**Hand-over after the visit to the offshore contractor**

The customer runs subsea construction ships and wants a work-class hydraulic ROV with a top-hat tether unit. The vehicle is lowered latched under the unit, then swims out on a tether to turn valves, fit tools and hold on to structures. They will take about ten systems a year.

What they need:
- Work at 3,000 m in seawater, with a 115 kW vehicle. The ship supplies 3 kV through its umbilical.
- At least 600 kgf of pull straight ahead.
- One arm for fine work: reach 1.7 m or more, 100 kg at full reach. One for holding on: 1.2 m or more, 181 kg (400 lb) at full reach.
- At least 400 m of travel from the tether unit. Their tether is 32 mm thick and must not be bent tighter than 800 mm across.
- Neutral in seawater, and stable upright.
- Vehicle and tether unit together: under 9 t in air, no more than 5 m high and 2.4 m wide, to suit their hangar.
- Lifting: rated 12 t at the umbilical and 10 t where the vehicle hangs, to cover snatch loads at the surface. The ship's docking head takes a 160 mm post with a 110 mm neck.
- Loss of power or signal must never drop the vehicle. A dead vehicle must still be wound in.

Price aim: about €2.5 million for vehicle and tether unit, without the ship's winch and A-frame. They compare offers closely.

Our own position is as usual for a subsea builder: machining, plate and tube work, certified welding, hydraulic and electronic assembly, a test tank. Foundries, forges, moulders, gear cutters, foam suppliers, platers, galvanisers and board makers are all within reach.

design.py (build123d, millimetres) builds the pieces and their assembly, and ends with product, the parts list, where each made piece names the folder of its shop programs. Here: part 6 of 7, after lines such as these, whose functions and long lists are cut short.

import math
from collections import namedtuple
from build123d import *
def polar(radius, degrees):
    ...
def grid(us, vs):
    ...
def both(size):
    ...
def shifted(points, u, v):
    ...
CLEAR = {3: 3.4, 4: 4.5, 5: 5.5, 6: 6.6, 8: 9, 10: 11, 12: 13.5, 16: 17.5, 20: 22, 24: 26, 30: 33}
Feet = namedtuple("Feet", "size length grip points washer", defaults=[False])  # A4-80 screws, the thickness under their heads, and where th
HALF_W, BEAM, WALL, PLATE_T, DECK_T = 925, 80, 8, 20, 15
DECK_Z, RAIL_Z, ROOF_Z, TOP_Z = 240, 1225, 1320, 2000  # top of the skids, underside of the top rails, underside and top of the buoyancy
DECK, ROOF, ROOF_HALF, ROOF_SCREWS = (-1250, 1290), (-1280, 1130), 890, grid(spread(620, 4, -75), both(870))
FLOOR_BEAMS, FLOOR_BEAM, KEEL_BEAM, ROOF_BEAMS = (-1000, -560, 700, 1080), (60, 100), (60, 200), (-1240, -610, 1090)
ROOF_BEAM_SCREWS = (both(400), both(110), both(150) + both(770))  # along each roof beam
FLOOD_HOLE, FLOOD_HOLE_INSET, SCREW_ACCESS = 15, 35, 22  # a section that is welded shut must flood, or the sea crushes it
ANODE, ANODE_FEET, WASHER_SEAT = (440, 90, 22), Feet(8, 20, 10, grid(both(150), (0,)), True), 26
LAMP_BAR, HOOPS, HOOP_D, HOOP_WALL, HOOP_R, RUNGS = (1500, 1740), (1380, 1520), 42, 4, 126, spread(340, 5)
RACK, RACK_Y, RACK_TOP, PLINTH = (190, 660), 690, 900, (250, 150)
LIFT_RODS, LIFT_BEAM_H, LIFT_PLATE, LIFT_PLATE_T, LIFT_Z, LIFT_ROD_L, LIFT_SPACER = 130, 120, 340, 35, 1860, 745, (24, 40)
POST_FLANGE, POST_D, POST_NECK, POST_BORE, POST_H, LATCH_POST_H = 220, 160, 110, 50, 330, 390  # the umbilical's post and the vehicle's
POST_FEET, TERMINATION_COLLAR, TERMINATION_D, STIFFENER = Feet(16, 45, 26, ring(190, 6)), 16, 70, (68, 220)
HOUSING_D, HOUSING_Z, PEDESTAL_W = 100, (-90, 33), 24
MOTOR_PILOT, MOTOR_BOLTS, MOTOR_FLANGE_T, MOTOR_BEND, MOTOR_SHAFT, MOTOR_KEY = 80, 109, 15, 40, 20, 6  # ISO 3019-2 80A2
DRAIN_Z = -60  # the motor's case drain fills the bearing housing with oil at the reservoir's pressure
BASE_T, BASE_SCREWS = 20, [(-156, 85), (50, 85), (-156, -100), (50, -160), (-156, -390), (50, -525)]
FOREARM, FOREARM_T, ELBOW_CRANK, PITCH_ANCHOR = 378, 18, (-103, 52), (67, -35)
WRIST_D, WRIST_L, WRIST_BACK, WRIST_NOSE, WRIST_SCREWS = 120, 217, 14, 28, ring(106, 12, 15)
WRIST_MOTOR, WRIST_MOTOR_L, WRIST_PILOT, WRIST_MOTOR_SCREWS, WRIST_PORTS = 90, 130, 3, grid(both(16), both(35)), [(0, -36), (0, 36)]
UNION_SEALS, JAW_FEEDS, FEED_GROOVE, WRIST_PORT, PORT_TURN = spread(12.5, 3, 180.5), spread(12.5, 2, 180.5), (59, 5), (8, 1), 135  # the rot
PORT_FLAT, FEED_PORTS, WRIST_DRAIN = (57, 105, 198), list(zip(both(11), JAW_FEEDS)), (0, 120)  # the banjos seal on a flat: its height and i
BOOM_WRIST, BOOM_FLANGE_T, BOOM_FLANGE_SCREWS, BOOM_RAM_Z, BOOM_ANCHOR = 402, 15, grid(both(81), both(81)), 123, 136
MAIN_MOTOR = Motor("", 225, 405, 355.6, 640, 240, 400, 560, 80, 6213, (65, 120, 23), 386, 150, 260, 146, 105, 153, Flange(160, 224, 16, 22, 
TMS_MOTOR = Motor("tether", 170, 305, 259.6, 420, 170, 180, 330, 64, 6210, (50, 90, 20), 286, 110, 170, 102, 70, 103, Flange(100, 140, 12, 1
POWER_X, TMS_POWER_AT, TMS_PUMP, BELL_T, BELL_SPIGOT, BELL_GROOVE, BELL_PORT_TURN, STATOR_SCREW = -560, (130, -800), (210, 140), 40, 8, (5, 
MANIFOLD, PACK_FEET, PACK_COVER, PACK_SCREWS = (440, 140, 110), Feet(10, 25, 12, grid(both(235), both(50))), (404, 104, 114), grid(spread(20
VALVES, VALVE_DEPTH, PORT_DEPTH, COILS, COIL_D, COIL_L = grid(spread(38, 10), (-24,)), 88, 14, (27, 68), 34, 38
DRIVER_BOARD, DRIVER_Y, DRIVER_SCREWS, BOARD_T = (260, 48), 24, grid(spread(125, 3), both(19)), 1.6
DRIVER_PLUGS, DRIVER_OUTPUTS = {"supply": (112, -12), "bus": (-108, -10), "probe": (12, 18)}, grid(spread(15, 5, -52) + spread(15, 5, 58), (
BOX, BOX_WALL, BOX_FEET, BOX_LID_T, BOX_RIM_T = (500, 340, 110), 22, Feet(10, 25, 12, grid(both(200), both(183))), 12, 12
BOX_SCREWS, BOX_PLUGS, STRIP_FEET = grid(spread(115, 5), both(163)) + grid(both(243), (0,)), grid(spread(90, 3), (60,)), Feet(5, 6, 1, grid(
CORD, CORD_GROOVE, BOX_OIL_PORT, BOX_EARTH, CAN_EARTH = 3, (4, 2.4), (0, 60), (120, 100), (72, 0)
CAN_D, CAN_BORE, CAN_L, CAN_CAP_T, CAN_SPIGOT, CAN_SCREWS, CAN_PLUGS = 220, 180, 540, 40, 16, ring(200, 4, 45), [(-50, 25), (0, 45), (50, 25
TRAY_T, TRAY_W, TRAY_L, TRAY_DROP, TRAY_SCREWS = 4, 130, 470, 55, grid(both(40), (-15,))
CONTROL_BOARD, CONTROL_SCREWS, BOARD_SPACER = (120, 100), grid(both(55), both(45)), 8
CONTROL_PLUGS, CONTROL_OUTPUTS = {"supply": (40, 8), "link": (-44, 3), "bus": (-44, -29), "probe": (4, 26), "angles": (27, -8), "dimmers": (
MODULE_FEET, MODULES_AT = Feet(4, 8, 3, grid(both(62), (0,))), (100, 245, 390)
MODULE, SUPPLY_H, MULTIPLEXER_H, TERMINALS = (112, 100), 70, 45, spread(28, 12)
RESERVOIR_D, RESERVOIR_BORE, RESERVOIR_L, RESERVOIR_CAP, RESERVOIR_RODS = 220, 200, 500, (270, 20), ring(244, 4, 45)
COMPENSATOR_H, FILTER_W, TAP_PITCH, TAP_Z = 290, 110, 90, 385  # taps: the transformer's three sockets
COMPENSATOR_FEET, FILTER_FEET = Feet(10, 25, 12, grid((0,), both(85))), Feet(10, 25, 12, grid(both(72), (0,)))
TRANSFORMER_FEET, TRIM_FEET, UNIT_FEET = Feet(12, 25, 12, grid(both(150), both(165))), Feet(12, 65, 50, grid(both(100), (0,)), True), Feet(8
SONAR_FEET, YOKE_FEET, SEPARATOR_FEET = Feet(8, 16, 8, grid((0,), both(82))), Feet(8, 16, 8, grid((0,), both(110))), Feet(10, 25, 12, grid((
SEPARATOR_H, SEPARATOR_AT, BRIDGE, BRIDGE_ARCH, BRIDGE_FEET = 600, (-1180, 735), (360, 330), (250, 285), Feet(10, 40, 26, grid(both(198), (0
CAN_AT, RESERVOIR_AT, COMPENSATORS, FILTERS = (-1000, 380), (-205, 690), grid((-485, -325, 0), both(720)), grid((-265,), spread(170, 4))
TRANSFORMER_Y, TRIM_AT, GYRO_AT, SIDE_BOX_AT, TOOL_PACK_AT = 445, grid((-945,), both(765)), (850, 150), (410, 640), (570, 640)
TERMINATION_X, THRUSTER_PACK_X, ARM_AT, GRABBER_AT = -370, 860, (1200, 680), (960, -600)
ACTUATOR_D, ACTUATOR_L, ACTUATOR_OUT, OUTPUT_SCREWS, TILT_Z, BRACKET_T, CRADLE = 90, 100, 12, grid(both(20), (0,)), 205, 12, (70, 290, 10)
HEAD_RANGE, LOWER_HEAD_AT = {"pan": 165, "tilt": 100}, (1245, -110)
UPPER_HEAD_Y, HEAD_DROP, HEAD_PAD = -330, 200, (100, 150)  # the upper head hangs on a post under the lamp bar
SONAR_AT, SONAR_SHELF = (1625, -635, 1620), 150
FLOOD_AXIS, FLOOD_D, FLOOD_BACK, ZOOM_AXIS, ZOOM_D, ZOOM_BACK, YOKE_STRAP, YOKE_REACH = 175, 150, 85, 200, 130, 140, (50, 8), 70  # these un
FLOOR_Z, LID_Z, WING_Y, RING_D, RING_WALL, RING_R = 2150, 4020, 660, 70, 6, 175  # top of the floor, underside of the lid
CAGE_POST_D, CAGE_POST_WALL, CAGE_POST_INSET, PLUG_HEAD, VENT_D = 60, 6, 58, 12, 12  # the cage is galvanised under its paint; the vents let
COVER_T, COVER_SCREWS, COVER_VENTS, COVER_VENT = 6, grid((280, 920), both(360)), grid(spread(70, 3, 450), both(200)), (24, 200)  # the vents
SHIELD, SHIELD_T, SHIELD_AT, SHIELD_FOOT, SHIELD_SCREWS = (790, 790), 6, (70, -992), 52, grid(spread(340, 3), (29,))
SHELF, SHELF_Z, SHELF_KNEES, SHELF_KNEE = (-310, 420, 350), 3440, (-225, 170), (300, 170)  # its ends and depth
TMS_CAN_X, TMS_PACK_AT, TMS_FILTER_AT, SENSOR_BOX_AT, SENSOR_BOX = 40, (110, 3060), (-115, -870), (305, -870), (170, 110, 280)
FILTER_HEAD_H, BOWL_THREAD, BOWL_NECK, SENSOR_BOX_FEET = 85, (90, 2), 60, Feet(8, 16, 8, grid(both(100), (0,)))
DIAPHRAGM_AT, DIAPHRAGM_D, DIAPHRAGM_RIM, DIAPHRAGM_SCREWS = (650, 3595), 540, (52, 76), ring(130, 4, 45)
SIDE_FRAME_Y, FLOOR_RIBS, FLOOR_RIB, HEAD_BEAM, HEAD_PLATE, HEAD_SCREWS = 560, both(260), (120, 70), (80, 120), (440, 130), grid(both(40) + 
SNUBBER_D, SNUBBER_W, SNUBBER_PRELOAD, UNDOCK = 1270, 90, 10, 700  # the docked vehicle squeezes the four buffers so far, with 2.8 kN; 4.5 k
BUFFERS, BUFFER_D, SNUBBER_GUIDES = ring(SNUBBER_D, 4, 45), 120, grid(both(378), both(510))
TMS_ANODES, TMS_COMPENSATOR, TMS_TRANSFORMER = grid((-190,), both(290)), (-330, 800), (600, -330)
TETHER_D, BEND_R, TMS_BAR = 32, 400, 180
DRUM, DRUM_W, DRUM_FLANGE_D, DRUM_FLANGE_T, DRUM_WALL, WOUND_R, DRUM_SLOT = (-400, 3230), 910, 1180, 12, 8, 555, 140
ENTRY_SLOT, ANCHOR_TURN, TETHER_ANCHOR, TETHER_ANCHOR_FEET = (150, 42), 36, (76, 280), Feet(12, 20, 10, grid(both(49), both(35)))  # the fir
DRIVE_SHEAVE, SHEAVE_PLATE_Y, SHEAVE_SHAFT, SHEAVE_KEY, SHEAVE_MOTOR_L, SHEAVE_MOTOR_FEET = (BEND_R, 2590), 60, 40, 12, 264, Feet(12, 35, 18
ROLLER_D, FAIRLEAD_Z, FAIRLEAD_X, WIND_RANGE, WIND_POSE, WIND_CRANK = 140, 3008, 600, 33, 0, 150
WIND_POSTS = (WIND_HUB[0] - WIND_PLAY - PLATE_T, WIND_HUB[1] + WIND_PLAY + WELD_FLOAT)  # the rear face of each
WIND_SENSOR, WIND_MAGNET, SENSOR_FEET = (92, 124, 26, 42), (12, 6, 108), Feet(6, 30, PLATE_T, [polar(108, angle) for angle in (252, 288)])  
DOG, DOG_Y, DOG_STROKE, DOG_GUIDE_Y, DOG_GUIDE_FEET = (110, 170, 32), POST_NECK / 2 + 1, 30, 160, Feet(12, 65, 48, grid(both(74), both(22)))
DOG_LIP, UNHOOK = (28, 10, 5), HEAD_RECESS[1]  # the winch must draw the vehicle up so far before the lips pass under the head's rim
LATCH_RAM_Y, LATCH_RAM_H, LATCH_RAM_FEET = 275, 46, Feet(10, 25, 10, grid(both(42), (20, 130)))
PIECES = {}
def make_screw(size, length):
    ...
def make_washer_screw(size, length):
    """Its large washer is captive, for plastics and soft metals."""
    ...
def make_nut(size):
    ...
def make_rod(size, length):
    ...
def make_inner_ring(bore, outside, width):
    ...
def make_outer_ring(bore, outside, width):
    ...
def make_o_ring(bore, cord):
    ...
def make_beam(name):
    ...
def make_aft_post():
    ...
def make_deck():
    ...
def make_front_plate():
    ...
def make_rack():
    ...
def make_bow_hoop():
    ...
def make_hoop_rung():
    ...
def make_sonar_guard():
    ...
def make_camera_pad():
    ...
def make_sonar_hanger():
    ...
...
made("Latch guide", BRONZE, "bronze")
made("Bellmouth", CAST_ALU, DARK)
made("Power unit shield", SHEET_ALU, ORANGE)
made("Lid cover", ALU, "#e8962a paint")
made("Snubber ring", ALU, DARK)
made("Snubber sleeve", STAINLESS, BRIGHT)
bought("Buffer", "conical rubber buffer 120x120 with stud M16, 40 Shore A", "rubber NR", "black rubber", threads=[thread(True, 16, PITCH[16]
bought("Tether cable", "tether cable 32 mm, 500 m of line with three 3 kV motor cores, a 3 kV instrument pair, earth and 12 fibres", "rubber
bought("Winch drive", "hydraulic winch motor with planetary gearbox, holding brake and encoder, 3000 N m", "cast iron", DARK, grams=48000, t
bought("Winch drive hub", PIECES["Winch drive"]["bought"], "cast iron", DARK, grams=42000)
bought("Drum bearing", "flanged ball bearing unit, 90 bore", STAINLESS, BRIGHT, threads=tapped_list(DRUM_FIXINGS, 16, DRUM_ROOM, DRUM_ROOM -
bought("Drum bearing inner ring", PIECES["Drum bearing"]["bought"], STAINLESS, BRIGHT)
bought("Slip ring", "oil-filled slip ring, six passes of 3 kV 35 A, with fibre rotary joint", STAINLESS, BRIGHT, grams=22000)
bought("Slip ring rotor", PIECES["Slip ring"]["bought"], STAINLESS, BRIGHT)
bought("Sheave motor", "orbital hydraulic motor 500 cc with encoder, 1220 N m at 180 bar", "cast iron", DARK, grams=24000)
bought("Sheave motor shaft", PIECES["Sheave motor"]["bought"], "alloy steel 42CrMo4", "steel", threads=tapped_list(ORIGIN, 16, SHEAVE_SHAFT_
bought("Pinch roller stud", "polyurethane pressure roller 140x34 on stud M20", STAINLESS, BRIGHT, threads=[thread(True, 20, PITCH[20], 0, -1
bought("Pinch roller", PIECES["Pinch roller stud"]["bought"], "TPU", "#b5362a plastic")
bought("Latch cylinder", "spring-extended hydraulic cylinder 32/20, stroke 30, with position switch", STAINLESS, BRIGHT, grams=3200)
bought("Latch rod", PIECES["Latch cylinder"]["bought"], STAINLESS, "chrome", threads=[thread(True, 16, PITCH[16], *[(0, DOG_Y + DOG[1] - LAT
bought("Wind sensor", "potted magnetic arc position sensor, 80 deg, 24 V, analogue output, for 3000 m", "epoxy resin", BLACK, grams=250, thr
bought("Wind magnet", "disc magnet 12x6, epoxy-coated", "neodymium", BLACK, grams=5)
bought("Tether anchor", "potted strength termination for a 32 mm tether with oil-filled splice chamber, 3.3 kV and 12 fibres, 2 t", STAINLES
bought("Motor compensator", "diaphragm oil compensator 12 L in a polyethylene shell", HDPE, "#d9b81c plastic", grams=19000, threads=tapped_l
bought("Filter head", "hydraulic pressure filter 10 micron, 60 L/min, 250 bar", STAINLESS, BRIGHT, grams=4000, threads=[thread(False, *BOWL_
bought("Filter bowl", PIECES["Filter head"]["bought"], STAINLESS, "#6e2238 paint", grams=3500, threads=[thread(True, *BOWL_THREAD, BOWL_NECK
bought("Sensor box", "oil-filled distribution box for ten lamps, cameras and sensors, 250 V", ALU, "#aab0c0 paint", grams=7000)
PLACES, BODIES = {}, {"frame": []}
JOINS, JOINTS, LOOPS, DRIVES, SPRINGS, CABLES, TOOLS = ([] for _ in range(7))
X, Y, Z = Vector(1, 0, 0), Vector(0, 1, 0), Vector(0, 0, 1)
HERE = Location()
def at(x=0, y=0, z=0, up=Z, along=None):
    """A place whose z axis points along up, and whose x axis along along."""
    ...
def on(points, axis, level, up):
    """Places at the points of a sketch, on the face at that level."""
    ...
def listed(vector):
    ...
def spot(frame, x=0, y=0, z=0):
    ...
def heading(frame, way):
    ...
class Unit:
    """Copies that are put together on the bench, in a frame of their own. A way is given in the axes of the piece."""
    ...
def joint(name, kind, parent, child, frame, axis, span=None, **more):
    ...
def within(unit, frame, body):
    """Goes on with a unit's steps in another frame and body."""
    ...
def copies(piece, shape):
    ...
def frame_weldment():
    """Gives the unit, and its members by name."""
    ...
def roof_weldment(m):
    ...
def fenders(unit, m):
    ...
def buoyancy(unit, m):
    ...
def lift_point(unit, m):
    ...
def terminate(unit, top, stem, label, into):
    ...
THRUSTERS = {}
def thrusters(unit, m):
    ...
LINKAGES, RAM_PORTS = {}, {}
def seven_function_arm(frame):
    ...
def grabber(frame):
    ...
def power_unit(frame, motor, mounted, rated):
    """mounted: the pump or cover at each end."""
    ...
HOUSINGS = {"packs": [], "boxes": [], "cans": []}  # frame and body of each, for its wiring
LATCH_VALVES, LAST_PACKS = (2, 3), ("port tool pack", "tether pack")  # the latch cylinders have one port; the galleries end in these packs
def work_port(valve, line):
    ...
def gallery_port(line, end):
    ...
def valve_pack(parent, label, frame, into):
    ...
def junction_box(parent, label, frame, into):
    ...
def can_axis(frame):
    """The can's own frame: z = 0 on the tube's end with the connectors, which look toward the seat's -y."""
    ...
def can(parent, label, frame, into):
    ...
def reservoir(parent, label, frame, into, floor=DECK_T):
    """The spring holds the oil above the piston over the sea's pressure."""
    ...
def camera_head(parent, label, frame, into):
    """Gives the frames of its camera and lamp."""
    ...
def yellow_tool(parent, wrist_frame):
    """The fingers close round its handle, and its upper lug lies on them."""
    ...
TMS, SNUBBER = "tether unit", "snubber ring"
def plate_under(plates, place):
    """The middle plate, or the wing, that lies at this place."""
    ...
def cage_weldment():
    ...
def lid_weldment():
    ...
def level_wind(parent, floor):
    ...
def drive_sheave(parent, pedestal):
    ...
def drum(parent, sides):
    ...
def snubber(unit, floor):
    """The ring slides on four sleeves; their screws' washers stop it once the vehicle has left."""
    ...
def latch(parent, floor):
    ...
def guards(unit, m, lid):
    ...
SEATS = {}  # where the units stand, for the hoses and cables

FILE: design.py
def vehicle():
    unit, (frame, m) = Unit(), frame_weldment()
    unit.take(frame, "frame")
    deck, under = m["deck"], ROOF_Z - DECK_T
    motor = SEATS["power unit"] = at(POWER_X, 0, DECK_Z + MAIN_MOTOR.height, Y, -X)
    unit.take(power_unit(motor, MAIN_MOTOR, ("Main pump", "Auxiliary pump"), 750), "power unit", Z, 1700)
    unit.screws(16, 40, on(shifted(grid(both(MAIN_MOTOR.feet), both((MAIN_MOTOR.length + BELL_T) / 2)), POWER_X, 0), "z", DECK_Z - DECK_T, -Z), through=deck)
    for piece, points, feet in (("Filter", FILTERS, FILTER_FEET), ("Trim weight", TRIM_AT, TRIM_FEET), ("Gyro", [GYRO_AT], UNIT_FEET)):
        for place in on(points, "z", DECK_Z, Z):
            unit.fit(piece, place, feet, deck)
    for side, s, rack in zip(("starboard", "port"), both(1), m["racks"]):
        SEATS[f"{side} can"], SEATS[f"{side} reservoir"] = at(CAN_AT[0], s * CAN_AT[1], DECK_Z, Z, X * -s), at(RESERVOIR_AT[0], s * RESERVOIR_AT[1], DECK_Z)
        SEATS[f"{side} box"], SEATS[f"{side} tool pack"] = at(SIDE_BOX_AT[0], s * (RACK_Y + PLATE_T), SIDE_BOX_AT[1], Y * s, -Z), at(TOOL_PACK_AT[0], s * RACK_Y, TOOL_PACK_AT[1], Y * -s, Z * s)
        for build, name, into in ((can, "can", deck), (reservoir, "reservoir", deck), (junction_box, "box", rack), (valve_pack, "tool pack", rack)):
            build(unit, f"{side} {name}", SEATS[f"{side} {name}"], into)
        for _, y in shifted(TRANSFORMER_FEET.points[:2], 0, s * TRANSFORMER_Y):
            unit.put("Transformer bridge", at(CAN_AT[0], y, DECK_Z, -Y), Y, BRIDGE[1])
            unit.bolt_down(at(CAN_AT[0], y, DECK_Z), BRIDGE_FEET, deck)
        SEATS[f"{side} transformer"], SEATS[f"{side} separator"] = at(CAN_AT[0], s * TRANSFORMER_Y, DECK_Z + BRIDGE[1]), at(SEPARATOR_AT[0], s * SEPARATOR_AT[1], DECK_Z)
        unit.fit("Transformer", SEATS[f"{side} transformer"], TRANSFORMER_FEET, None)
        unit.fit("Water separator", SEATS[f"{side} separator"], SEPARATOR_FEET, deck)

    (bar_x, bar_z), bar, (aft, _, fore) = LAMP_BAR, m["lamp bar"], m["roof beams"]
    SEATS["bow units"] = [(piece, at(bar_x, y, bar_z - BEAM / 2, -Z), bar) for piece, y in (("Flood lamp", -760), ("Flood lamp", -515), ("Zoom camera", 0), ("Flood lamp", 250), ("Lamp", 785))]
    SEATS["bow units"] += [("Sonar", at(*SONAR_AT), m["sonar shelf"]), ("Beacon", at(bar_x - 12, 520, bar_z + BEAM / 2), bar)]
    SEATS["roof units"] = [("Flood lamp", at(ROOF_BEAMS[2], y, RAIL_Z, -Z), fore) for y in both(320)] + [(piece, at(ROOF_BEAMS[0], y, RAIL_Z, -Z, -X), aft) for piece, y in (("Lamp", -110), ("Camera", 110))]
    SEATS["altimeter"] = at(850, 0, DECK_Z - DECK_T, -Z)
    for piece, place, into in SEATS["bow units"] + SEATS["roof units"] + [("Altimeter", SEATS["altimeter"], deck)]:
        unit.fit(piece, place, {"Sonar": SONAR_FEET, "Flood lamp": YOKE_FEET, "Zoom camera": YOKE_FEET}.get(piece, UNIT_FEET), into, travel=15)

    level = DECK_Z + PLINTH[1] + BASE_T
    arm, SEATS["arm"] = seven_function_arm(at(*ARM_AT, level))
    claw, SEATS["grabber"], _ = grabber(at(*GRABBER_AT, level))
    for limb, label, s, plinth in zip((arm, claw), ("seven-function arm", "grabber"), (1, -1), m["plinths"]):
        unit.take(limb, label, Z, 20)
        unit.bolt_down(limb.frame * Pos(0, 0, -BASE_T), Feet(12, 35, BASE_T, [(x, s * y) for x, y in BASE_SCREWS]), plinth, (30, 0))

    top = roof_weldment(m)
    SEATS["termination box"], SEATS["thruster pack"] = at(TERMINATION_X, 0, under, -Z, Y), at(THRUSTER_PACK_X, 0, under, -Z, Y)
    junction_box(top, "termination box", SEATS["termination box"], m["roof"])
    valve_pack(top, "thruster pack", SEATS["thruster pack"], m["roof"])
    thrusters(top, m)
    for place in on(COMPENSATORS, "z", under, -Z):
        top.fit("Compensator", place, COMPENSATOR_FEET, m["roof"])
    unit.take(top, "roof with thrusters", Z, 1100)
    seats = [(p, m["rails"][p[1] > 0]) for p in ROOF_SCREWS] + [((x, y), member) for x, ys, member in zip(ROOF_BEAMS, ROOF_BEAM_SCREWS, m["roof beams"]) for y in ys]
    for (x, y), member in seats:
        unit.screws(12, 20, [at(x, y, under - WALL, -Z)], into=m["roof"], grip=WALL, travel=BEAM + 20)
        unit.fixing(member, at(x, y, RAIL_Z, -Z), SCREW_ACCESS)
        unit.fixing(member, at(x, y, under), CLEAR[12])
    for label, place, into in (("upper head", at(bar_x, UPPER_HEAD_Y, bar_z - BEAM / 2 - HEAD_DROP, -Z), m["camera pad"]), ("lower head", at(*LOWER_HEAD_AT, DECK_Z), deck)):
        SEATS[label] = (place, *camera_head(unit, label, place, into))
    buoyancy(unit, m)
    lift_point(unit, m)
    fenders(unit, m)
    return unit

def tether_unit():
    unit, (cage, m), (top, lid) = Unit(body=TMS), cage_weldment(), lid_weldment()
    unit.take(cage, "cage")
    (floor, port_wing, starboard_wing), (starboard, port), outside = m["floor"], m["sides"], SIDE_FRAME_Y + PLATE_T
    snubber(unit, floor)
    SEATS["tether lights"] = [(piece, at(x, s * SIDE_FRAME_Y, 2330, Y * -s, -Z), m["sides"][s > 0]) for piece, x, s in (("Lamp", -620, 1), ("Camera", -430, 1), ("Lamp", -620, -1), ("Camera", -430, -1), ("Lamp", 340, -1))]
    for piece, place, into in SEATS["tether lights"]:
        unit.fit(piece, place, UNIT_FEET, into)
    SEATS["tether transformer"] = at(*TMS_TRANSFORMER, FLOOR_Z, Z, Y)
    unit.fit("Transformer", SEATS["tether transformer"], TRANSFORMER_FEET, floor)
    drive_sheave(unit, m["pedestal"])
    latch(unit, floor)
    for place in on(TMS_ANODES, "z", FLOOR_Z, Z):
        unit.fit("Anode", place * Rot(0, 0, 90), ANODE_FEET, floor)
    unit.fit("Compensator", at(*TMS_COMPENSATOR, FLOOR_Z), COMPENSATOR_FEET, port_wing)
    SEATS["level wind"] = level_wind(unit, floor)
    drum(unit, m["sides"])
    motor = SEATS["tether power unit"] = at(*TMS_POWER_AT, FLOOR_Z + TMS_MOTOR.height, X)
    unit.take(power_unit(motor, TMS_MOTOR, ("Bell cover", "Tether pump"), 110), "tether power unit", -X, 450)
    feet = shifted(grid(both((TMS_MOTOR.length + BELL_T) / 2), both(TMS_MOTOR.feet)), *TMS_POWER_AT)
    unit.screws(TMS_MOTOR.flange.screw, 40, on(feet, "z", FLOOR_Z - PLATE_T, -Z), through=starboard_wing)
    shield = within(unit, at(*SHIELD_AT, FLOOR_Z, Y, Z), TMS)
    shield.put("Power unit shield", way=-Z, travel=20)
    shield.screws(10, 25, on(SHIELD_SCREWS, "x", SHIELD_T, X), into=starboard_wing, grip=SHIELD_T)
    SEATS["motor compensator"] = at(DIAPHRAGM_AT[0], -outside, DIAPHRAGM_AT[1], -Y)
    unit.put("Motor compensator", SEATS["motor compensator"], travel=20)
    unit.screws(10, 35, [SEATS["motor compensator"] * place for place in on(DIAPHRAGM_SCREWS, "z", -PLATE_T, -Z)], through=starboard)
    SEATS["tether filter"], SEATS["sensor box"] = on((TMS_FILTER_AT, SENSOR_BOX_AT), "z", SHELF_Z - DECK_T, -Z)
    unit.pair(("Filter head", "Filter bowl"), SEATS["tether filter"], (TMS, TMS))
    unit.bolt_down(SEATS["tether filter"], FILTER_FEET, m["shelf"])
    for build, name, place, into in ((can, "tether can", at(TMS_CAN_X, -outside - SHELF[2] / 2, SHELF_Z, Z, -Y), m["shelf"]), (valve_pack, "tether pack", at(TMS_PACK_AT[0], -outside, TMS_PACK_AT[1], -Y), starboard),
                                     (junction_box, "tether box", at(60, outside, 3300, Y, Z), port)):
        SEATS[name] = place
        build(unit, name, place, into)
    unit.fit("Sensor box", SEATS["sensor box"], SENSOR_BOX_FEET, m["shelf"], travel=20)
    SEATS["tether reservoir"] = at(0, 820, FLOOR_Z)
    reservoir(unit, "tether reservoir", SEATS["tether reservoir"], port_wing, PLATE_T)
    unit.take(top, "cage lid", Z, 150)
    for s, side in zip(both(1), m["sides"]):
        unit.screws(16, 40, on(HEAD_SCREWS, "y", s * outside, Y * s), through=side)
    for place in on(cage_corners(CAGE_POST_INSET), "z", LID_Z + PLATE_T, Z):
        unit.screws(16, 50, [place], through=plate_under(lid, place))
    hanger = Unit(at(z=LID_Z + PLATE_T), TMS)
    terminate(unit, hanger, hanger.put("Umbilical post"), "umbilical post", lid[0])
    for s in both(1):
        unit.fit("Lid cover", at(z=LID_Z + PLATE_T, along=X * s), Feet(10, 25, COVER_T, COVER_SCREWS), lid[0], travel=400)
    guards(unit, m, lid)
    return unit


stack = vehicle()
stack.steps.append({"group": TMS, "steps": tether_unit().steps})
stack.steps.append({"put": ["@" + TMS], "path": [listed(Z * -UNHOOK), listed(Z * (UNHOOK + UNDOCK))],
                    "aside": {name: listed(Y * s * DOG_STROKE) for k, s in ((1, 1), (2, -1)) for name in (f"Latch dog-{k}", f"Latch rod-{k}")} | dict.fromkeys(BODIES[SNUBBER], listed(Z * UNHOOK))})
UNLATCHED = {f"{side} latch": DOG_STROKE for side in ("port", "starboard")}
joint("undock", "slide", "frame", SNUBBER, at(z=TOP_Z), Z, (0, UNDOCK), after=UNLATCHED, comes_out=True, holds_by="load")
joint("snubber", "slide", SNUBBER, TMS, at(*SNUBBER_GUIDES[0], FLOOR_Z), Z, (-UNHOOK, SNUBBER_PRELOAD), after=UNLATCHED, holds_by="load")
yellow_tool(stack, SEATS["grabber"][3])


# ================================================================ Hoses and cables
# Where several leave one port or plug, a tee or a moulded splice parts them; these and the hose fittings are left out
RETURN_HOSE_D, MAIN_HOSE_D, BRANCH_HOSE_D, HOSE_D, DRAIN_HOSE_D, TOOL_HOSE_D = 44, 36, 28, 20, 15, 9  # bores of 32, 25, 19, 12, 10 and 5
POWER_D, SIGNAL_D, LEAD_D, PLUG_L, PLUG_TAIL, BOARD_PLUG_H = 24, 12, 3, 62, 12, 7
SIDES = (("starboard", -1), ("port", 1))


def run(diameter, start, way_points, end, bodies=("frame", "frame"), finish="black rubber"):
    """From port to port; a port is a place whose z points out of it. A way point is (x, y, z), or a body and such a point."""
    stops = [(bodies[0], start.position), *[(p[0], Vector(p[1])) if isinstance(p[0], str) else (bodies[0], Vector(p)) for p in way_points], (bodies[1], end.position)]
    legs = [(b[1] - a[1]).normalized() for a, b in zip(stops, stops[1:])]
    ways = [heading(start, Z), *[listed((a + b).normalized()) for a, b in zip(legs, legs[1:])], heading(end, -Z)]
    CABLES.append({"d": diameter, "finish": finish, "through": [[body, [round(v, 1) for v in point], [round(v, 3) for v in way]] for (body, point), way in zip(stops, ways)]})


def valve_port(pack, valve, line):
    return SEATS[pack] * work_port(valve, line)


def gallery(pack, line, end):
    """Line 0 is pressure, line 1 return."""
    return SEATS[pack] * gallery_port(line, end)


def pack_oil_port(pack):
    return SEATS[pack] * at(*PACK_OIL_PORT, MANIFOLD[2] + PACK_COVER[2])


def box_oil_port(box):
    return SEATS[box] * at(-BOX[0] / 2, *BOX_OIL_PORT, -X)


def tank(name):
    return SEATS[f"{name} reservoir"] * Pos(0, 0, RESERVOIR_L + 2 * RESERVOIR_CAP[1])


def bell(s, motor=MAIN_MOTOR):
    """The outer face of a power unit's end bell."""
    return SEATS[f"{motor.name} power unit".strip()] * at(z=s * (motor.length / 2 + BELL_T), up=Z * s, along=X * s)


def bell_port(s, motor=MAIN_MOTOR):
    """The power connector at one end, the compensator's port at the other."""
    return bell(s, motor) * Pos(*polar(motor.plug, BELL_PORT_TURN), PLUG_L * (s > 0))


def compensator(x, y, level=ROOF_Z - DECK_T, up=-Z):
    return at(x, y, level, up) * Pos(30, 0, COMPENSATOR_H)


def pack_plug(pack):
    return SEATS[pack] * at(*PACK_PLUG, MANIFOLD[2] + PACK_COVER[2] + PLUG_L)


def box_plug(box, k):
    return SEATS[box] * at(BOX[0] / 2 + PLUG_L, *BOX_PLUGS[k], X)


def can_plug(name, k):
    return can_axis(SEATS[name]) * at(*CAN_PLUGS[k], -CAN_CAP_T - PLUG_L, -Z)


def unit_plug(piece, place):
    x, z = {"Lamp": (-60, UNIT_AXIS), "Camera": (-100, UNIT_AXIS), "Flood lamp": (YOKE_REACH - FLOOD_BACK, FLOOD_AXIS), "Zoom camera": (YOKE_REACH - ZOOM_BACK, ZOOM_AXIS),
            "Sonar": (-58, 45), "Beacon": (-32, 30), "Gyro": (-45, 30), "Altimeter": (-25, 30)}[piece]
    return place * Rot(0, 0, -90 * (piece == "Sonar")) * at(x, 0, z, -X)


def ahead(port, distance):
    return tuple(spot(port, 0, 0, distance))


def banjo(port, way):
    """The hose leaves square to the port."""
    return port * at(z=TOOL_HOSE_D / 2 + 3, up=way)


def thruster_hoses():
    """Two hoses from the valve; the case drain passes the bearing housing's tee on its way to the main pump's reservoir, which stands to port."""
    routes = {"aft thruster": (8, [(-1130, 190, 900), (-850, 180, 910), (-300, 150, 1060), (450, 130, 1140)], [(-890, 440, 960), (-720, 400, 920), (-330, 650, 900)]),
              "fore thruster": (9, [(795, 180, 880), (665, 55, 1020), (600, 160, 1180)], [(400, 520, 880), (130, 600, 850), (-110, 660, 890)]),
              "vertical thruster": (7, [(740, 740, 1370), (740, 600, 1200), (620, 300, 1180)], [(770, 785, 1665), (805, 720, 1370), (790, 640, 1100), (560, 600, 900), (130, 630, 850), (-110, 680, 890)])}
    across = [(-290, -400, 890), (-300, 0, 900), (-280, 520, 910)]
    for label, frame in THRUSTERS.items():
        side, kind = label.split(" ", 1)
        aft = 5, [(-950, 0, 1370), (-800, 0, 1130), (-300, 20, 1080), (450, 20, 1140)], [(-975, 35, 1665), (-920, 65, 1370), (-760, 90, 1100), (-520, 480, 930), (-290, 660, 890)]
        s, (valve, points, drain) = dict(SIDES).get(side, 1), aft if side == "aft" else routes[kind]
        for line, y in enumerate(both(24)):
            motor = frame * Pos(0, 0, HOUSING_Z[0] + MOTOR_KNEE) * Rot(0, 180 - MOTOR_BEND, 0) * Pos(0, y, MOTOR_BARREL)
            run(HOSE_D, motor, [(x, s * (v + y / 2), z - y / 2) for x, v, z in points], valve_port("thruster pack", valve if s > 0 else 9 - valve, line))
        tee = frame * at(HOUSING_D / 2 + 2, 0, DRAIN_Z, X)
        run(DRAIN_HOSE_D, frame * at(0, 42, HOUSING_Z[0] - 50, Y), [spot(frame, 50, 115, -135), spot(frame, 120, 66, -88)], tee)
        run(DRAIN_HOSE_D, tee, drain if s > 0 else [(x, -y, z) for x, y, z in drain[:-1]] + across, tank("port"))


def oil_supply():
    """Two circuits. Each pump draws what comes back through its return filter; its reservoir takes the drains of its own circuit, and makes up the difference."""
    level, pumps = DECK_Z + MAIN_MOTOR.height, {1: (105, 660, MAIN_HOSE_D), -1: (90, 620, BRANCH_HOSE_D)}
    filters = [at(x + FILTER_W / 2, y, DECK_Z + 55, X) for x, y in FILTERS]
    for side, s in SIDES:
        (half, end, size), (x, y) = pumps[s], FILTERS[2]
        run(BRANCH_HOSE_D, tank(side), [(-350, s * 765, 930), (-535, s * 830, 690)], at(POWER_X, s * end, level + 30, Y * s))
        run(RETURN_HOSE_D, at(x - (FILTER_W + RETURN_HOSE_D) / 2, s * y, DECK_Z + 55, Y * s), [(-346, s * 245, 285), (-332, s * (end - 44), 290)], at(POWER_X - 30, s * (end + RETURN_HOSE_D / 2), level - 70, X))
        run(BRANCH_HOSE_D, at(POWER_X + 72, s * 430, level, X), [(-345, s * 470, 545), (-350, s * 495, 855), (-275, s * 610, 910)], tank(side))
        run(size, at(POWER_X + half, s * (end - 35), level, X), [(-310 + 15 * s, s * (end - 128), 415)], at(x, s * (FILTERS[-1][1] + FILTER_W / 2), DECK_Z + 55, Y * s))
        separator = SEATS[f"{side} separator"]  # an orifice in the pump's gauge port bleeds 1 L/min through it
        run(TOOL_HOSE_D, at(POWER_X - half, s * (end - 35), level, -X), [(-760, s * 690, 420), (-900, s * 735, 320)], separator * at(75, 0, 70, X))
        run(DRAIN_HOSE_D, separator * at(83, 0, SEPARATOR_H - 40, X), [(-800, s * 740, 790), (-420, s * 700, 880), (-270, s * 690, 890)], tank(side))
    for s in both(1):  # the thruster pack is fed and drained at both ends
        run(BRANCH_HOSE_D, filters[3], [(-45, 250 + 25 * s, 465), (-90, 110 + 190 * s, 960), (500, s * 260, 1140), (750, s * 390, 1210)], gallery("thruster pack", 0, s))
        run(BRANCH_HOSE_D, gallery("thruster pack", 1, s), [(835, s * 410, 1260), (720, s * 450, 1180), (500, s * 250, 1100), (-60, 40 + 160 * s, 930), (-45, 85 + 25 * s, 465)], filters[2])
    run(HOSE_D, filters[0], [(20, -340, 290), (240, -380, 290), (400, -590, 275)], gallery("starboard tool pack", 0, 1))
    run(HOSE_D, gallery("starboard tool pack", 1, 1), [(430, -620, 300), (250, -350, 320), (20, -200, 300)], filters[1])
    for line, (x, y, z) in enumerate(((630, 490, 982), (575, 525, 975))):
        run(HOSE_D, gallery("starboard tool pack", line, -1), [(x, -y, z), (x, 0, 760), (x, y, z)], gallery("port tool pack", line, 1))


def compensation():
    """Whatever is filled with insulating oil hangs on a compensator."""
    aft, middle, fore = ({s: compensator(x, s * y) for s in both(1)} for x, y in COMPENSATORS[1::2])
    run(TOOL_HOSE_D, aft[-1], [(-450, -640, 850), (-450, -450, 640)], bell_port(-1))
    run(TOOL_HOSE_D, middle[-1], [(-300, -620, 950), (-340, -400, 1100)], box_oil_port("termination box"))
    run(TOOL_HOSE_D, middle[1], [(-280, 600, 940), (-230, 370, 880), (0, 260, 860), (480, 0, 900), (850, -155, 1000)], pack_oil_port("thruster pack"))
    for side, s in SIDES:
        port = pack_oil_port(f"{side} tool pack")
        run(TOOL_HOSE_D, aft[1], [(-510, 670, 860), *[(-620, 300, 760)] * (s < 0), (-690, 90 + s * 440, 820)], SEATS[f"{side} transformer"] * at(190, 60, 270, X))
        run(TOOL_HOSE_D, fore[s], [(90, s * 770, 930), (330, s * 790, 950)], box_oil_port(f"{side} box"))
        run(TOOL_HOSE_D, fore[s], [(60, s * 660, 860), (260, s * 530, port.position.Z + 10), (470, s * 405, port.position.Z)], port)


def arm_hoses(side, functions):
    """Each function's hoses follow the links in a loom, and leave it after so many of its way points. A third hose is the wrist's drain."""
    for valve, (ports, loom, *tails) in enumerate(functions):
        for line, (body, port) in enumerate(ports):
            shift = Vector(0, 11 * line, 11 * (valve - 3))
            points = [(link, spot(frame, *(Vector(point) + shift))) for link, frame, point in loom]
            beside = min((spot(port, u, 0, 124) for u in both(90)), key=lambda p: math.dist(p, points[-1][1]))
            start, lead = (valve_port(f"{side} tool pack", valve + 1, line), []) if line < 2 else wrist_drain(side)
            if tails:  # under a cowl each hose has its own way
                points += [(link, spot(frame, *point)) for link, frame, point in tails[line]]
            else:
                points += [(body, beside)] * (len(loom) > 1 and len(ports) < 3) + [(body, spot(port, 0, -6 * (len(ports) > 2), 72))]
            run(TOOL_HOSE_D, start, [*lead, *points], port, ("frame", body))


def wrist_drain(side):
    """Both wrists drain to the auxiliary pump's reservoir, which stands to starboard."""
    s = dict(SIDES)[side]
    return tank("starboard"), [(-110, -640, 870), *[(100, -250, 820)] * (s > 0), (250, s * 480, 720), (450, s * 420, 640), (680, s * 430, 620)]


def wrist_ports(frame):
    """The roll motor's two; the jaw's two and the drain, whose hoses lie along the housing's flat."""
    return [frame * at(*p, -WRIST_BACK, -Z) for p in WRIST_PORTS], [banjo(frame * Rot(0, 0, PORT_TURN) * at(PORT_FLAT[0], y, z, X, Z), -X) for y, z in (*FEED_PORTS, WRIST_DRAIN)]


def manipulator_hoses():
    turret, upper, fore, knuckle, hand = SEATS["arm"]
    loom = [("frame", HERE, (860, 560, 600)), ("arm turret", turret, (10, -105, 170)), ("upper arm", upper, (90, -105, 45)), ("upper arm", upper, (220, -105, 50)), ("upper arm", upper, (600, -105, 50)),
            ("upper arm", upper, (700, -102, 48)), ("forearm", fore, (-10, -90, 42)), ("forearm", fore, (130, -86, 15)), ("forearm", fore, (FOREARM - 40, -84, 5)), ("wrist knuckle", knuckle, (70, -110, 0))]
    roll, jaw = wrist_ports(hand)
    for name, ways in (("arm wrist pitch", (Y, -X)), ("arm elbow", (-Y, -Y)), ("grabber extension", (Y, -Y))):  # the elbow folds close over the first, and the others lie under cowls
        RAM_PORTS[name] = [(body, banjo(port, way)) for (body, port), way in zip(RAM_PORTS[name], ways)]
    to_elbow = [[("upper arm", upper, point) for point in tail] for tail in (((220, -45, 100),), ((330, -55, 102), (450, -25, 102)))]
    routes = {"azimuth": [loom[:1]], "shoulder": [loom[:2] + [("upper arm", upper, (45, -110, -60))]], "elbow": [loom[:2] + [("upper arm", upper, (90, -95, 75))], *to_elbow],
              "wrist pitch": [loom[:6] + [("forearm", fore, (30, -120, 20))]], "wrist yaw": [loom + [("wrist knuckle", knuckle, (120, -180, 150))]]}
    under = loom + [("wrist knuckle", knuckle, (120, -105, -125))]
    arm_hoses("port", [(RAM_PORTS[f"arm {name}"], *route) for name, route in routes.items()] + [([("wrist", banjo(port, Y * s)) for port, s in zip(roll, (1, -1))], under), ([("wrist", port) for port in jaw], under)])
    turret, boom, axis, hand = SEATS["grabber"]
    loom = [("frame", HERE, (720, -500, 590)), ("grabber turret", turret, (20, 110, 250))]
    to_extension = [[("boom", axis, point) for point in tail] for tail in (((70, 10, 152), (150, -22, 155), (235, -38, 153), (278, 4, 153), (235, 47, 135)), ((70, 48, 150), (150, 48, 154), (330, 50, 150)))]
    routes = {"azimuth": [[("frame", HERE, (700, -530, 620))]], "shoulder": [loom + [("boom", axis, (40, 135, 20))]], "extension": [loom + [("boom", axis, (-60, 80, 100))], *to_extension]}
    arm_hoses("starboard", [(RAM_PORTS[f"grabber {name}"], *route) for name, route in routes.items()])
    starts = [(valve_port("starboard tool pack", valve, line), []) for valve in (6, 7) for line in (0, 1)] + [wrist_drain("starboard")]
    bight = [(720, -560, 800), (735, -545, 1020), (830, -540, 1110), (925, -560, 1020), (945, -590, 850)]  # it gives 500 of slack to the extension
    for (start, lead), port in zip(starts, sum(wrist_ports(hand), [])):  # these five enter at the open tail of the boom
        _, y, z = (axis.inverse() * port).position
        inside = [("boom", spot(axis, -40, y / 4, z / 4)), ("boom", spot(axis, 200, y / 4, z / 4)), ("inner boom", spot(axis, BOOM_WRIST - 60, y, z))]
        run(TOOL_HOSE_D, start, [*lead, *[(u, v + y / 4 + z / 3, w) for u, v, w in bight], *inside], port, ("frame", "inner boom"))


def vehicle_cables():
    post = at(z=LIFT_Z - TERMINATION_COLLAR, up=-Z)
    run(POWER_D, post, [(0, 0, 1330), (-40, 110, 1110), (-290, 425, 1020), (-370, 465, 1170)], box_plug("termination box", 1), finish="#d9821e plastic")
    run(POWER_D, box_plug("termination box", 0), [(-505, 455, 1100), (-640, 500, 800), (-655, 510, 620)], bell_port(1), finish="#d9821e plastic")
    for side, s in SIDES:
        primary, secondary = (SEATS[f"{side} transformer"] * Pos(0, s * y, TAP_Z) for y in both(TAP_PITCH))
        run(SIGNAL_D + 4, box_plug("termination box", 2), [(-320, 420, 1100), (-620, 130 + s * 170, 1010), (-860, s * 250, 1060), (-975, s * 325, 1050)], primary, finish="#d9821e plastic")
        run(SIGNAL_D + 4, secondary, [(-1040, s * 615, 1030), (-1055, s * 740, 920), (-1020, s * 850, 580)], can_plug(f"{side} can", 1))
        run(SIGNAL_D, box_plug("termination box", 2), [(-335, 400, 1090), (-700, s * 330, 790), (-760, s * 660, 700), (-970, s * 840, 530)], can_plug(f"{side} can", 0))
        run(SIGNAL_D + 4, can_plug(f"{side} can", 2), [(-880, s * 860, 300), (-200, s * 865, 270), (30, s * 860, 260)], box_plug(f"{side} box", 1 + s))
        out = box_plug(f"{side} box", 1 - s)
        run(SIGNAL_D, box_plug(f"{side} box", 1), [(560, s * 780, 262), (740, s * 690, 330), (660, s * 345, 615)], pack_plug(f"{side} tool pack"))
        riser = [(640, s * 800, 275), (860, s * 810, 480), (990, s * 815, 1120), (1190, s * 800, 1230)]
        for k, (piece, place, _) in enumerate([u for u in SEATS["bow units"] if (round(u[1].position.Y) >= 0) == (s > 0)]):
            port = unit_plug(piece, place)
            run(SIGNAL_D - 2, out, [(x, y - s * 11 * k, z) for x, y, z in riser] + [(1345, (s * 760 + port.position.Y) / 2, 1570)] + {"Sonar": [(1440, -410, 1660), (1590, -440, 1665)], "Beacon": [(1375, port.position.Y, 1720)]}.get(piece, []), port)
        for piece, place, _ in [u for u in SEATS["roof units"] if u[1].position.Y * s > 0]:
            port = unit_plug(piece, place)
            if place.position.X > 0:
                run(SIGNAL_D - 2, out, [*riser[:2], (930, s * 700, 1080)], port)
            else:
                run(SIGNAL_D - 2, can_plug(f"{side} can", 2), [(-1030, s * 840, 540), (-1070, s * 760, 950), (-1110, s * 520, 1230), (-1060, s * 180, 1200)], port)
    out = box_plug("port box", 1)
    run(SIGNAL_D, out, [(560, 790, 262), (780, 700, 330), (860, 260, 800)], pack_plug("thruster pack"))
    run(SIGNAL_D - 2, out, [(560, 790, 262), (760, 640, 262), (700, 200, 262)], unit_plug("Gyro", at(*GYRO_AT, DECK_Z)))
    run(SIGNAL_D - 2, box_plug("starboard box", 1), [(560, -790, 262), (725, -640, 290), (720, -200, 300), (745, 50, 300), (745, 105, 235), (760, 30, 180)], unit_plug("Altimeter", SEATS["altimeter"]))
    for label, points, rise in (("upper head", [(640, -790, 275), (860, -790, 500), (1000, -780, 1080), (1200, -600, 1170)], [(1330, -430, 1030)]),
                                ("lower head", [(620, -790, 260), (725, -640, 290), (720, -200, 300), (770, 10, 300), (920, 30, 320)], [(1000, 30, 520), (1080, -20, 720)])):
        base, camera, lamp = SEATS[label]
        start, bracket, cradle = box_plug("starboard box", 2), f"{label} bracket", f"{label} cradle"
        pan, tilt = (base * at(-ACTUATOR_D / 2, 0, z, -X) for z in (50, TILT_Z))
        run(SIGNAL_D - 2, start, [*points, spot(base, -165, 90, 60)], pan)
        over = [*points, *rise, spot(base, -45, 0, 490), (bracket, spot(base, 0, 0, 410))]  # a loop comes down the pan axis, and goes on to the tilt axis, so the cables twist and are not pulled
        run(SIGNAL_D - 2, start, [*over, (bracket, spot(base, -45, 0, 335)), (bracket, spot(base, -100, 0, 275))], tilt, ("frame", bracket))
        for port in (unit_plug("Camera", camera), unit_plug("Lamp", lamp)):
            x, y, z = (base.inverse() * port).position
            loop = [(bracket, (50, 110, 440)), (bracket, (90, 190, 300)), (cradle, (20, y + 70, TILT_Z + 10)), (cradle, (x, y + 70, TILT_Z)), (cradle, (x - 52, y + 35, (z + TILT_Z) / 2))]
            run(SIGNAL_D - 2, start, [*over[:-1], *[(body, spot(base, *point)) for body, point in loop]], port, ("frame", cradle))

def tether_lines():
    """The tether leaves the top of the drum, rounds the level wind's sheave and the drive sheave, and drops into the latch post."""
    wind, (x, z), both_tms = SEATS["level wind"], DRIVE_SHEAVE, (TMS, TMS)
    arc = lambda body, frame, u, v, angles, sense: [[body, spot(frame, u + polar(BEND_R, a)[0], 0, v + polar(BEND_R, a)[1]), heading(frame, Vector(-polar(sense, a)[1], 0, polar(sense, a)[0]))] for a in angles]
    first = [TMS, [DRUM[0], spot(wind, 0, 0, 2 * BEND_R)[1], DRUM[1] + WOUND_R + TETHER_D / 2], listed(X)]
    CABLES.append({"d": TETHER_D, "finish": PIECES["Tether cable"]["finish"], "through": [first, *arc("level wind", wind, FAIRLEAD_X, BEND_R, range(90, -91, -30), -1), *arc(TMS, HERE, x, z, range(100, 181, 20), 1), *[["frame", [0, 0, LIFT_Z + level], listed(-Z)] for level in (LATCH_POST_H + STIFFENER[1], POST_H)]]})
    top = LID_Z + PLATE_T + POST_H
    run(40, at(z=top), [], at(z=top + 300, up=-Z), both_tms, "steel")  # the ship's umbilical
    plugs = [box_plug("tether box", k) for k in range(3)]
    run(POWER_D, at(z=LID_Z + PLATE_T - TERMINATION_COLLAR, up=-Z), [(0, 160, 3875), (25, 490, 3815), (50, 625, 3755)], plugs[1], both_tms, "#d9821e plastic")
    run(POWER_D, plugs[0], [(-190, 750, 3750), (-345, 957, 3305)], at(DRUM[0], SIDE_FRAME_Y + PLATE_T + 260, DRUM[1], Y), both_tms, "#d9821e plastic")
    motor, sensors, strainer = bell(-1, TMS_MOTOR), SEATS["sensor box"], SEATS["tether filter"]
    run(SIGNAL_D + 4, plugs[2], [(330, 650, 3860), (300, 0, 3960), (330, -660, 3890), (450, -770, 3480), (540, -750, 2600)], bell_port(1, TMS_MOTOR), both_tms, "#d9821e plastic")
    taps = [SEATS["tether transformer"] * Pos(0, y, TAP_Z) for y in both(TAP_PITCH)]
    run(SIGNAL_D + 4, plugs[2], [(330, 650, 3860), (300, 0, 3960), (320, -660, 3880), (445, -740, 3440), (620, -640, 2850), (690, -400, 2720)], taps[0], both_tms, "#d9821e plastic")
    run(SIGNAL_D + 4, taps[1], [(510, -400, 2710), (500, -680, 2850), (455, -800, 3420), (330, -780, 3780), (-250, -760, 3825), (-420, -755, 3735)], can_plug("tether can", 1), both_tms)
    run(SIGNAL_D, plugs[2], [(350, 650, 3880), (320, 0, 3980), (310, -620, 3920), (-150, -740, 3840), (-420, -805, 3720)], can_plug("tether can", 0), both_tms)
    down = [(-430, -725, 3520), (-300, -740, 3350), (-230, -750, 3220)]
    run(SIGNAL_D, can_plug("tether can", 2), [*down, (20, -780, 3180), (150, -900, 3120), (235, -945, 3090)], pack_plug("tether pack"), both_tms)
    run(SIGNAL_D + 4, can_plug("tether can", 2), [*down, (20, -780, 3220)], sensors * at(-SENSOR_BOX[0] / 2, 0, 170, -X), both_tms)
    out, drop = sensors * Pos(50, 0, SENSOR_BOX[2]), [(350, -840, 2960), (220, -720, 2760)]
    for k, (piece, place, _) in enumerate(SEATS["tether lights"]):
        x, y, _ = place.position
        window = [(230, -560, 2660)] if x > 0 else [(-150, -680, 2610), (-260, -560, 2560 + 12 * k), *[(-280, 380, 2520)] * (y > 0)]
        run(SIGNAL_D - 2, out, [*drop, *window, (x, y * 0.9, 2540)], unit_plug(piece, place), both_tms)
    (length, width), level = TMS_PUMP, FILTER_HEAD_H / 2
    inlet = motor * Pos(0, 0, length)
    run(HOSE_D, motor * at(-width / 2, 0, length - 35, -X), [(-295, -620, 2440), (-290, -690, 2900), (-285, -865, 3250)], strainer * at(-FILTER_W / 2, 0, level, -X), both_tms)
    run(HOSE_D, strainer * at(FILTER_W / 2, 0, level, X), [(60, -830, 3340), (180, -740, 3230), (350, -730, 3250), (450, -690, 3160)], gallery("tether pack", 0, 1), both_tms)
    run(HOSE_D, gallery("tether pack", 1, 1), [(450, -640, 2960), (380, -740, 2660), (-200, -790, 2560), (-450, -810, 2440)], inlet, both_tms)
    run(HOSE_D, tank("tether"), [(-130, 780, 2830), (-320, 600, 2590), (-330, 0, 2450), (-340, -560, 2530), (-470, -730, 2410)], inlet, both_tms)
    run(DRAIN_HOSE_D, motor * at(-45, 0, 45, -X), [(-170, -660, 2410), (-215, -560, 2540), (-210, 400, 2530), (-200, 620, 2620), (-90, 760, 2840)], tank("tether"), both_tms)
    run(TOOL_HOSE_D, SEATS["motor compensator"] * at(0, -DIAPHRAGM_D / 2, sum(DIAPHRAGM_RIM) / 2, -Y), [(620, -720, 3000), (400, -860, 2580), (-100, -900, 2520), (-200, -890, 2450)], bell_port(-1, TMS_MOTOR), both_tms)
    for line in (0, 1):
        y = 30 * line - 15
        run(HOSE_D, valve_port("tether pack", 0, line), [(-130, -700 - y, 2850), (-340, -790 - y, 2920)], at(DRUM[0] + y, -SIDE_FRAME_Y - 220, DRUM[1] - 53, -Z), both_tms)
        run(HOSE_D, valve_port("tether pack", 1, line), [(0, -650 - y, 2830), (50, -540, 2660 + y), (-100, -150, 2350 + y), (-70, 200, 2370 + y), (130, 320, 2450 + y)], at(DRIVE_SHEAVE[0] - 66, SHEAVE_PLATE_Y + 230 + y, DRIVE_SHEAVE[1], -X), both_tms)
        run(TOOL_HOSE_D, valve_port("tether pack", LATCH_VALVES[line], 0), [(60 + y, -630, 2820), (90 + y, -540, 2620), *[(-170, -150, 2400), (-90, 280, 2340)] * line], at(0, (2 * line - 1) * (LATCH_RAM_Y + 75), FLOOR_Z + LATCH_RAM_H), both_tms)
        body, port = RAM_PORTS["level wind"][line]
        run(TOOL_HOSE_D, valve_port("tether pack", 4, line), [(120, -655 - y, 2850), (330, -680, 2700 + y), (860, -450, 2600 + y), (1050, -180, 2590 + y), (1072, 0, 2590 + y), (1030, 150 + 6 * (15 - y), 2600 + y), (body, ahead(port, 90))], port, (TMS, body))
    # The two motors' case drains; the winch's fills its gearbox and brake, and holds them at the reservoir's pressure
    run(DRAIN_HOSE_D, at(DRUM[0] + 55, -SIDE_FRAME_Y - 180, DRUM[1], X), [(-260, -730, 3100), (-260, -670, 2720), (-230, -500, 2590), (-240, 400, 2550), (-220, 620, 2640), (-100, 760, 2840)], tank("tether"), both_tms)
    run(DRAIN_HOSE_D, at(DRIVE_SHEAVE[0], SHEAVE_PLATE_Y + 200, DRIVE_SHEAVE[1] + 68), [(350, 330, 2760), (200, 560, 2750), (70, 740, 2850)], tank("tether"), both_tms)
    inside = [*drop, (120, -540, 2600)]
    for points, port in (([(300, -900, 2990), (-150, -930, 3000), (-380, -910, 3160)], at(DRUM[0], -SIDE_FRAME_Y - 260, DRUM[1], -Y)),  # the two encoders, the level wind's sensor and the two latch switches
                         ([(400, -820, 2920), (560, -660, 2740), (860, -450, 2680), (995, -190, 2760)], at(WIND_POSTS[1] - WIND_SENSOR[2] / 2, 0, FAIRLEAD_Z) * Rot(150, 0, 0) * Pos(0, 0, WIND_SENSOR[1])),
                         ([*inside, (-110, -130, 2400), (-60, 230, 2420), (150, 380, 2460), (340, 430, 2560)], at(DRIVE_SHEAVE[0], SHEAVE_PLATE_Y + PLATE_T + SHEAVE_MOTOR_L, DRIVE_SHEAVE[1], Y)),
                         *[([*inside, *[(-150, -150, 2380), (-90, 230, 2320)] * (s > 0)], at(0, s * (LATCH_RAM_Y + 35), FLOOR_Z + LATCH_RAM_H)) for s in both(1)]):
        run(SIGNAL_D - 2, out, points, port, both_tms)
    across = [(-280, 700, 2620), (-260, 400, 2560), (-200, -500, 2620), (-170, -680, 2800)]
    for points, port in (([(-250, 780, 2700), (-20, 650, 2900)], box_oil_port("tether box")), ([(-330, 790, 2800), (-400, 760, 3050)], at(DRUM[0], SIDE_FRAME_Y + 200, DRUM[1] - 90, -Z)),
                         ([*across, (-90, -870, 2990)], pack_oil_port("tether pack")), ([*across, (40, -860, 3000), (130, -870, 3170)], sensors * at(-SENSOR_BOX[0] / 2, 0, 230, -X)),
                         ([(-280, 700, 2620), (-260, 400, 2560), (-140, -150, 2420), (300, -200, 2420)], SEATS["tether transformer"] * at(60, 145, 270, Y))):
        run(TOOL_HOSE_D, compensator(*TMS_COMPENSATOR, FLOOR_Z, Z), points, port, both_tms)
    flange, (height, reach) = at(DRUM[0], DRUM_FACE, DRUM[1], Y, -X), [size / 2 for size in TETHER_ANCHOR]  # from the anchor the cores reach the slip ring through the axle, and share its oil
    nose, tail = (SEATS["tether anchor"] * at(0, s * reach, height, Y * s) for s in (1, -1))
    run(TETHER_D, flange * at(-35, BEND_R + 6, -DRUM_FLANGE_T, Vector(2, 0, 1).normalized(), Y), [spot(flange, 70, BEND_R + 8, 27)], nose, ("drum", "drum"), PIECES["Tether cable"]["finish"])
    run(SIGNAL_D + 4, tail, [spot(flange, *p) for p in ((400, -20, 50), (300, -125, 55), (232, -135, -6), (110, -65, -150), (10, -6, -80))], flange * at(z=DRUM_ROOM - 40, up=-Z), ("drum", "drum"), "#d9821e plastic")


EARTH, EARTH_HEAD = "#7fae2a plastic", 5


def leads(frame, body, *runs, diameter=LEAD_D, finish="#b3261e plastic"):
    """Leads of one or more cores inside a housing, each a start, way points and an end in its frame."""
    for start, *points, end in runs:
        run(diameter, frame * start, [tuple(spot(frame, *p)) for p in points], frame * end, (body, body), finish)


def inner_wiring():
    for frame, body, valves in HOUSINGS["packs"]:
        plug = lambda x, y: at(x, DRIVER_Y + y, BOARD_T + BOARD_PLUG_H)
        tail = at(*PACK_PLUG, PACK_COVER[2] - PLUG_TAIL, -Z)
        leads(frame, body, *[(tail, plug(*DRIVER_PLUGS["supply"]) * Pos(core, 0, 0)) for core in both(2)], (tail, (110, 40, 72), (-70, 40, 60), plug(*DRIVER_PLUGS["bus"])), (plug(*DRIVER_PLUGS["probe"]), (60, 42, 35), (150, 40, 30), at(180, 36, 0)))
        for valve, (u, v), (x, y) in zip(valves, DRIVER_OUTPUTS, VALVES):  # a twin lead to each of two coils, or two single cores to a lone one
            leads(frame, body, *[(plug(u + side, v), at(x, y + COIL_D / 2, z, Y)) for side, z in zip(both(1.6), (COILS[0], COILS[0] + 12) if valve == "Latch valve" else COILS)])
    for frame, body in HOUSINGS["boxes"]:
        starboard, middle, port = (at(BOX[0] / 2 - PLUG_TAIL, y, z, -X) for y, z in BOX_PLUGS)
        leads(frame, body, (middle, at(TERMINALS[-1] + 12.5, 0, 50, X)), *[(tail, (190, s * 95, 60), at(x, s * 30, 48, Y * s)) for tail, s, own in ((starboard, -1, TERMINALS[0:5:2]), (port, 1, TERMINALS[5:10:2])) for x in own], diameter=2 * LEAD_D)
        leads(frame, body, (at(TERMINALS[-1], 30, 48, Y), (TERMINALS[-1] - 14, 84, 56), at(*BOX_EARTH, BOX_FEET.grip + EARTH_HEAD)), diameter=2 * LEAD_D, finish=EARTH)
    for frame, body in HOUSINGS["cans"]:
        (supply, multiplexer, board), half = MODULES_AT, MODULE[0] / 2
        plug = lambda x, y: at(board + x, y, TRAY_T + BOARD_SPACER + BOARD_T + BOARD_PLUG_H)
        fibre, mains, loads = [[at(x, u, TRAY_DROP + v, X) for x in (PLUG_TAIL - CAN_CAP_T - CAN_SPIGOT, 5)] for u, v in CAN_PLUGS]
        out = lambda tail: (tail[0], tuple(tail[1].position))
        leads(frame, body, (*out(mains), at(supply - half, 0, 55, -X)), (*out(loads), at(supply, 30, TRAY_T + SUPPLY_H)), (at(supply + half, -20, 30, X), at(multiplexer - half, -20, 30, -X)),
              (at(supply + half, 20, 62, X), (multiplexer + half, 20, 66), plug(*CONTROL_PLUGS["supply"])), (*out(fibre), (supply, -40, 92), at(multiplexer - 30, -30, TRAY_T + MULTIPLEXER_H)),
              (at(multiplexer + half, 0, 40, X), plug(*CONTROL_PLUGS["link"])), (plug(*CONTROL_PLUGS["probe"]), (board + 50, 30, 45), at(TRAY_L - 8, 30, TRAY_T)),
              *[(*out(loads), (supply, 40, 95), (multiplexer, 0, 90), plug(*p)) for p in (*CONTROL_OUTPUTS, *[CONTROL_PLUGS[k] for k in ("bus", "angles", "dimmers")])])
        leads(frame, body, (*out(mains), (22, 40, 75), at(EARTH_HEAD, CAN_EARTH[0], TRAY_DROP + CAN_EARTH[1], X)), finish=EARTH)
    for motor, body in ((MAIN_MOTOR, "frame"), (TMS_MOTOR, TMS)):
        out = lambda radius, depth: (*polar(radius, BELL_PORT_TURN), -depth)
        tail = at(*out(motor.plug, PLUG_TAIL), -Z)
        leads(bell(1, motor), body, (tail, at(*out(motor.plug, BELL_T + (motor.length - motor.winding) / 2))), diameter=SIGNAL_D)
        leads(bell(1, motor), body, (tail, out(motor.plug - 2, BELL_T + 18), out((motor.plug + motor.earth) / 2, BELL_T + 33), at(*out(motor.earth, BELL_T + BELL_SPIGOT + EARTH_HEAD), -Z)), finish=EARTH)


for lay in (thruster_hoses, oil_supply, compensation, manipulator_hoses, vehicle_cables, tether_lines, inner_wiring):
    lay()


if __name__ == "__main__":
    assembly = Compound(children=[
        *copies("Skid", make_beam("Skid")),  # Skid
        *copies("End beam", make_beam("End beam")),  # End beam
        *copies("Floor beam", make_beam("Floor beam")),  # Floor beam
        *copies("Keel beam", make_beam("Keel beam")),  # Keel beam
        *copies("Bow rail", make_beam("Bow rail")),  # Bow rail
        *copies("Deck", make_deck()),  # Deck
        *copies("Rack", make_rack()),  # Rack
        *copies("Arm plinth", make_beam("Arm plinth")),  # Arm plinth
        *copies("Centre post", make_beam("Centre post")),  # Centre post
        *copies("Aft post", make_aft_post()),  # Aft post
        *copies("Front post", make_beam("Front post")),  # Front post
        *copies("Top rail", make_beam("Top rail")),  # Top rail
        *copies("Front plate", make_front_plate()),  # Front plate
        *copies("Roof beam", make_beam("Roof beam")),  # Roof beam
        *copies("Lift beam", make_beam("Lift beam")),  # Lift beam
        *copies("Lamp bar", make_beam("Lamp bar")),  # Lamp bar
        *copies("Sonar guard", make_sonar_guard()),  # Sonar guard
        *copies("Camera post", make_beam("Camera post")),  # Camera post
        *copies("Camera pad", make_camera_pad()),  # Camera pad
        *copies("Sonar hanger", make_sonar_hanger()),  # Sonar hanger
        *copies("Sonar shelf", make_sonar_shelf()),  # Sonar shelf
        *copies("Bow hoop", make_bow_hoop()),  # Bow hoop
        *copies("Hoop rung", make_hoop_rung()),  # Hoop rung
        *copies("Motor shell", make_motor_shell()),  # Motor shell
        *copies("Stator", stator(MAIN_MOTOR)),  # Stator
        *copies("Screw M16x35, thread lock", make_screw(16, 35)),  # Screw M16x35, thread lock
        *copies("Rotor shaft", make_rotor_shaft()),  # Rotor shaft
        *copies("Rotor", cage_rotor(MAIN_MOTOR)),  # Rotor
        *copies("Bearing 6213 outer ring", make_outer_ring(65, 120, 23)),  # Bearing 6213 outer ring
        *copies("Bearing 6213 inner ring", make_inner_ring(65, 120, 23)),  # Bearing 6213 inner ring
        *copies("End bell", make_end_bell()),  # End bell
        *copies("Small port plug", make_small_port_plug()),  # Small port plug
        *copies("O-ring 356x4", make_o_ring(356, 4)),  # O-ring 356x4
        *copies("O-ring 160x3", make_o_ring(160, 3)),  # O-ring 160x3
        *copies("Bulkhead connector", make_bulkhead_connector()),  # Bulkhead connector
        *copies("Screw M5x6, thread lock", make_screw(5, 6)),  # Screw M5x6, thread lock
        *copies("Screw M8x60, thread lock", make_screw(8, 60)),  # Screw M8x60, thread lock
        *copies("Main pump", make_main_pump()),  # Main pump
        *copies("Main pump shaft", pump_shaft(MAIN_MOTOR.flange)),  # Main pump shaft
        *copies("Screw M16x45, thread lock", make_screw(16, 45)),  # Screw M16x45, thread lock
        *copies("Auxiliary pump", make_auxiliary_pump()),  # Auxiliary pump
        *copies("Auxiliary pump shaft", pump_shaft(MAIN_MOTOR.flange)),  # Auxiliary pump shaft
        *copies("Screw M16x40, thread lock", make_screw(16, 40)),  # Screw M16x40, thread lock
        *copies("Transformer bridge", make_transformer_bridge()),  # Transformer bridge
        *copies("Transformer", make_transformer()),  # Transformer
        *copies("Screw M12x25, thread lock", make_screw(12, 25)),  # Screw M12x25, thread lock
        *copies("Filter", make_filter()),  # Filter
        *copies("Water separator", make_water_separator()),  # Water separator
        *copies("Screw M10x25, thread lock", make_screw(10, 25)),  # Screw M10x25, thread lock
        *copies("Trim weight", make_trim_weight()),  # Trim weight
        *copies("Washer screw M12x65, thread lock", make_washer_screw(12, 65)),  # Washer screw M12x65, thread lock
        *copies("Gyro", make_gyro()),  # Gyro
        *copies("Screw M8x16, thread lock", make_screw(8, 16)),  # Screw M8x16, thread lock
        *copies("Can tube", make_can_tube()),  # Can tube
        *copies("Can connector cap", make_can_connector_cap()),  # Can connector cap
        *copies("O-ring 173.6x4", make_o_ring(173.6, 4)),  # O-ring 173.6x4
        *copies("Can blank cap", make_can_blank_cap()),  # Can blank cap
        *copies("Can tray", make_can_tray()),  # Can tray
        *copies("Screw M6x16, thread lock", make_screw(6, 16)),  # Screw M6x16, thread lock
        *copies("Power supply", make_power_supply()),  # Power supply
        *copies("Screw M4x8, thread lock", make_screw(4, 8)),  # Screw M4x8, thread lock
        *copies("Fibre multiplexer", make_fibre_multiplexer()),  # Fibre multiplexer
        *copies("Board spacer", make_board_spacer()),  # Board spacer
        *copies("Controller board", make_controller_board()),  # Controller board
        *copies("Screw M3x14, thread lock", make_screw(3, 14)),  # Screw M3x14, thread lock
        *copies("Screw M8x55, thread lock", make_screw(8, 55)),  # Screw M8x55, thread lock
        *copies("Can saddle", make_can_saddle()),  # Can saddle
        *copies("Washer screw M8x45, thread lock", make_washer_screw(8, 45)),  # Washer screw M8x45, thread lock
        *copies("Washer screw M10x40, thread lock", make_washer_screw(10, 40)),  # Washer screw M10x40, thread lock
        *copies("Reservoir base", make_reservoir_base()),  # Reservoir base
        *copies("Reservoir tube", make_reservoir_tube()),  # Reservoir tube

        *copies("Reservoir spring", make_reservoir_spring()),  # Reservoir spring
        *copies("Reservoir piston", make_reservoir_piston()),  # Reservoir piston
        *copies("O-ring 193.6x4", make_o_ring(193.6, 4)),  # O-ring 193.6x4
        *copies("Guide ring", make_guide_ring()),  # Guide ring
        *copies("Reservoir cap", make_reservoir_cap()),  # Reservoir cap
        *copies("Relief valve", make_relief_valve()),  # Relief valve
        *copies("Tie rod M10x550", make_rod(10, 550)),  # Tie rod M10x550
        *copies("Nut M10, thread lock", make_nut(10)),  # Nut M10, thread lock
        *copies("Screw M10x30, thread lock", make_screw(10, 30)),  # Screw M10x30, thread lock
        *copies("Junction box", make_junction_box()),  # Junction box
        *copies("Mounting rail", make_mounting_rail()),  # Mounting rail
        *copies("Terminal strip", make_terminal_strip()),  # Terminal strip
        *copies("Box seal", make_box_seal()),  # Box seal
        *copies("Box lid", make_box_lid()),  # Box lid
        *copies("Box rim", make_box_rim()),  # Box rim
        *copies("Screw M6x35, thread lock", make_screw(6, 35)),  # Screw M6x35, thread lock
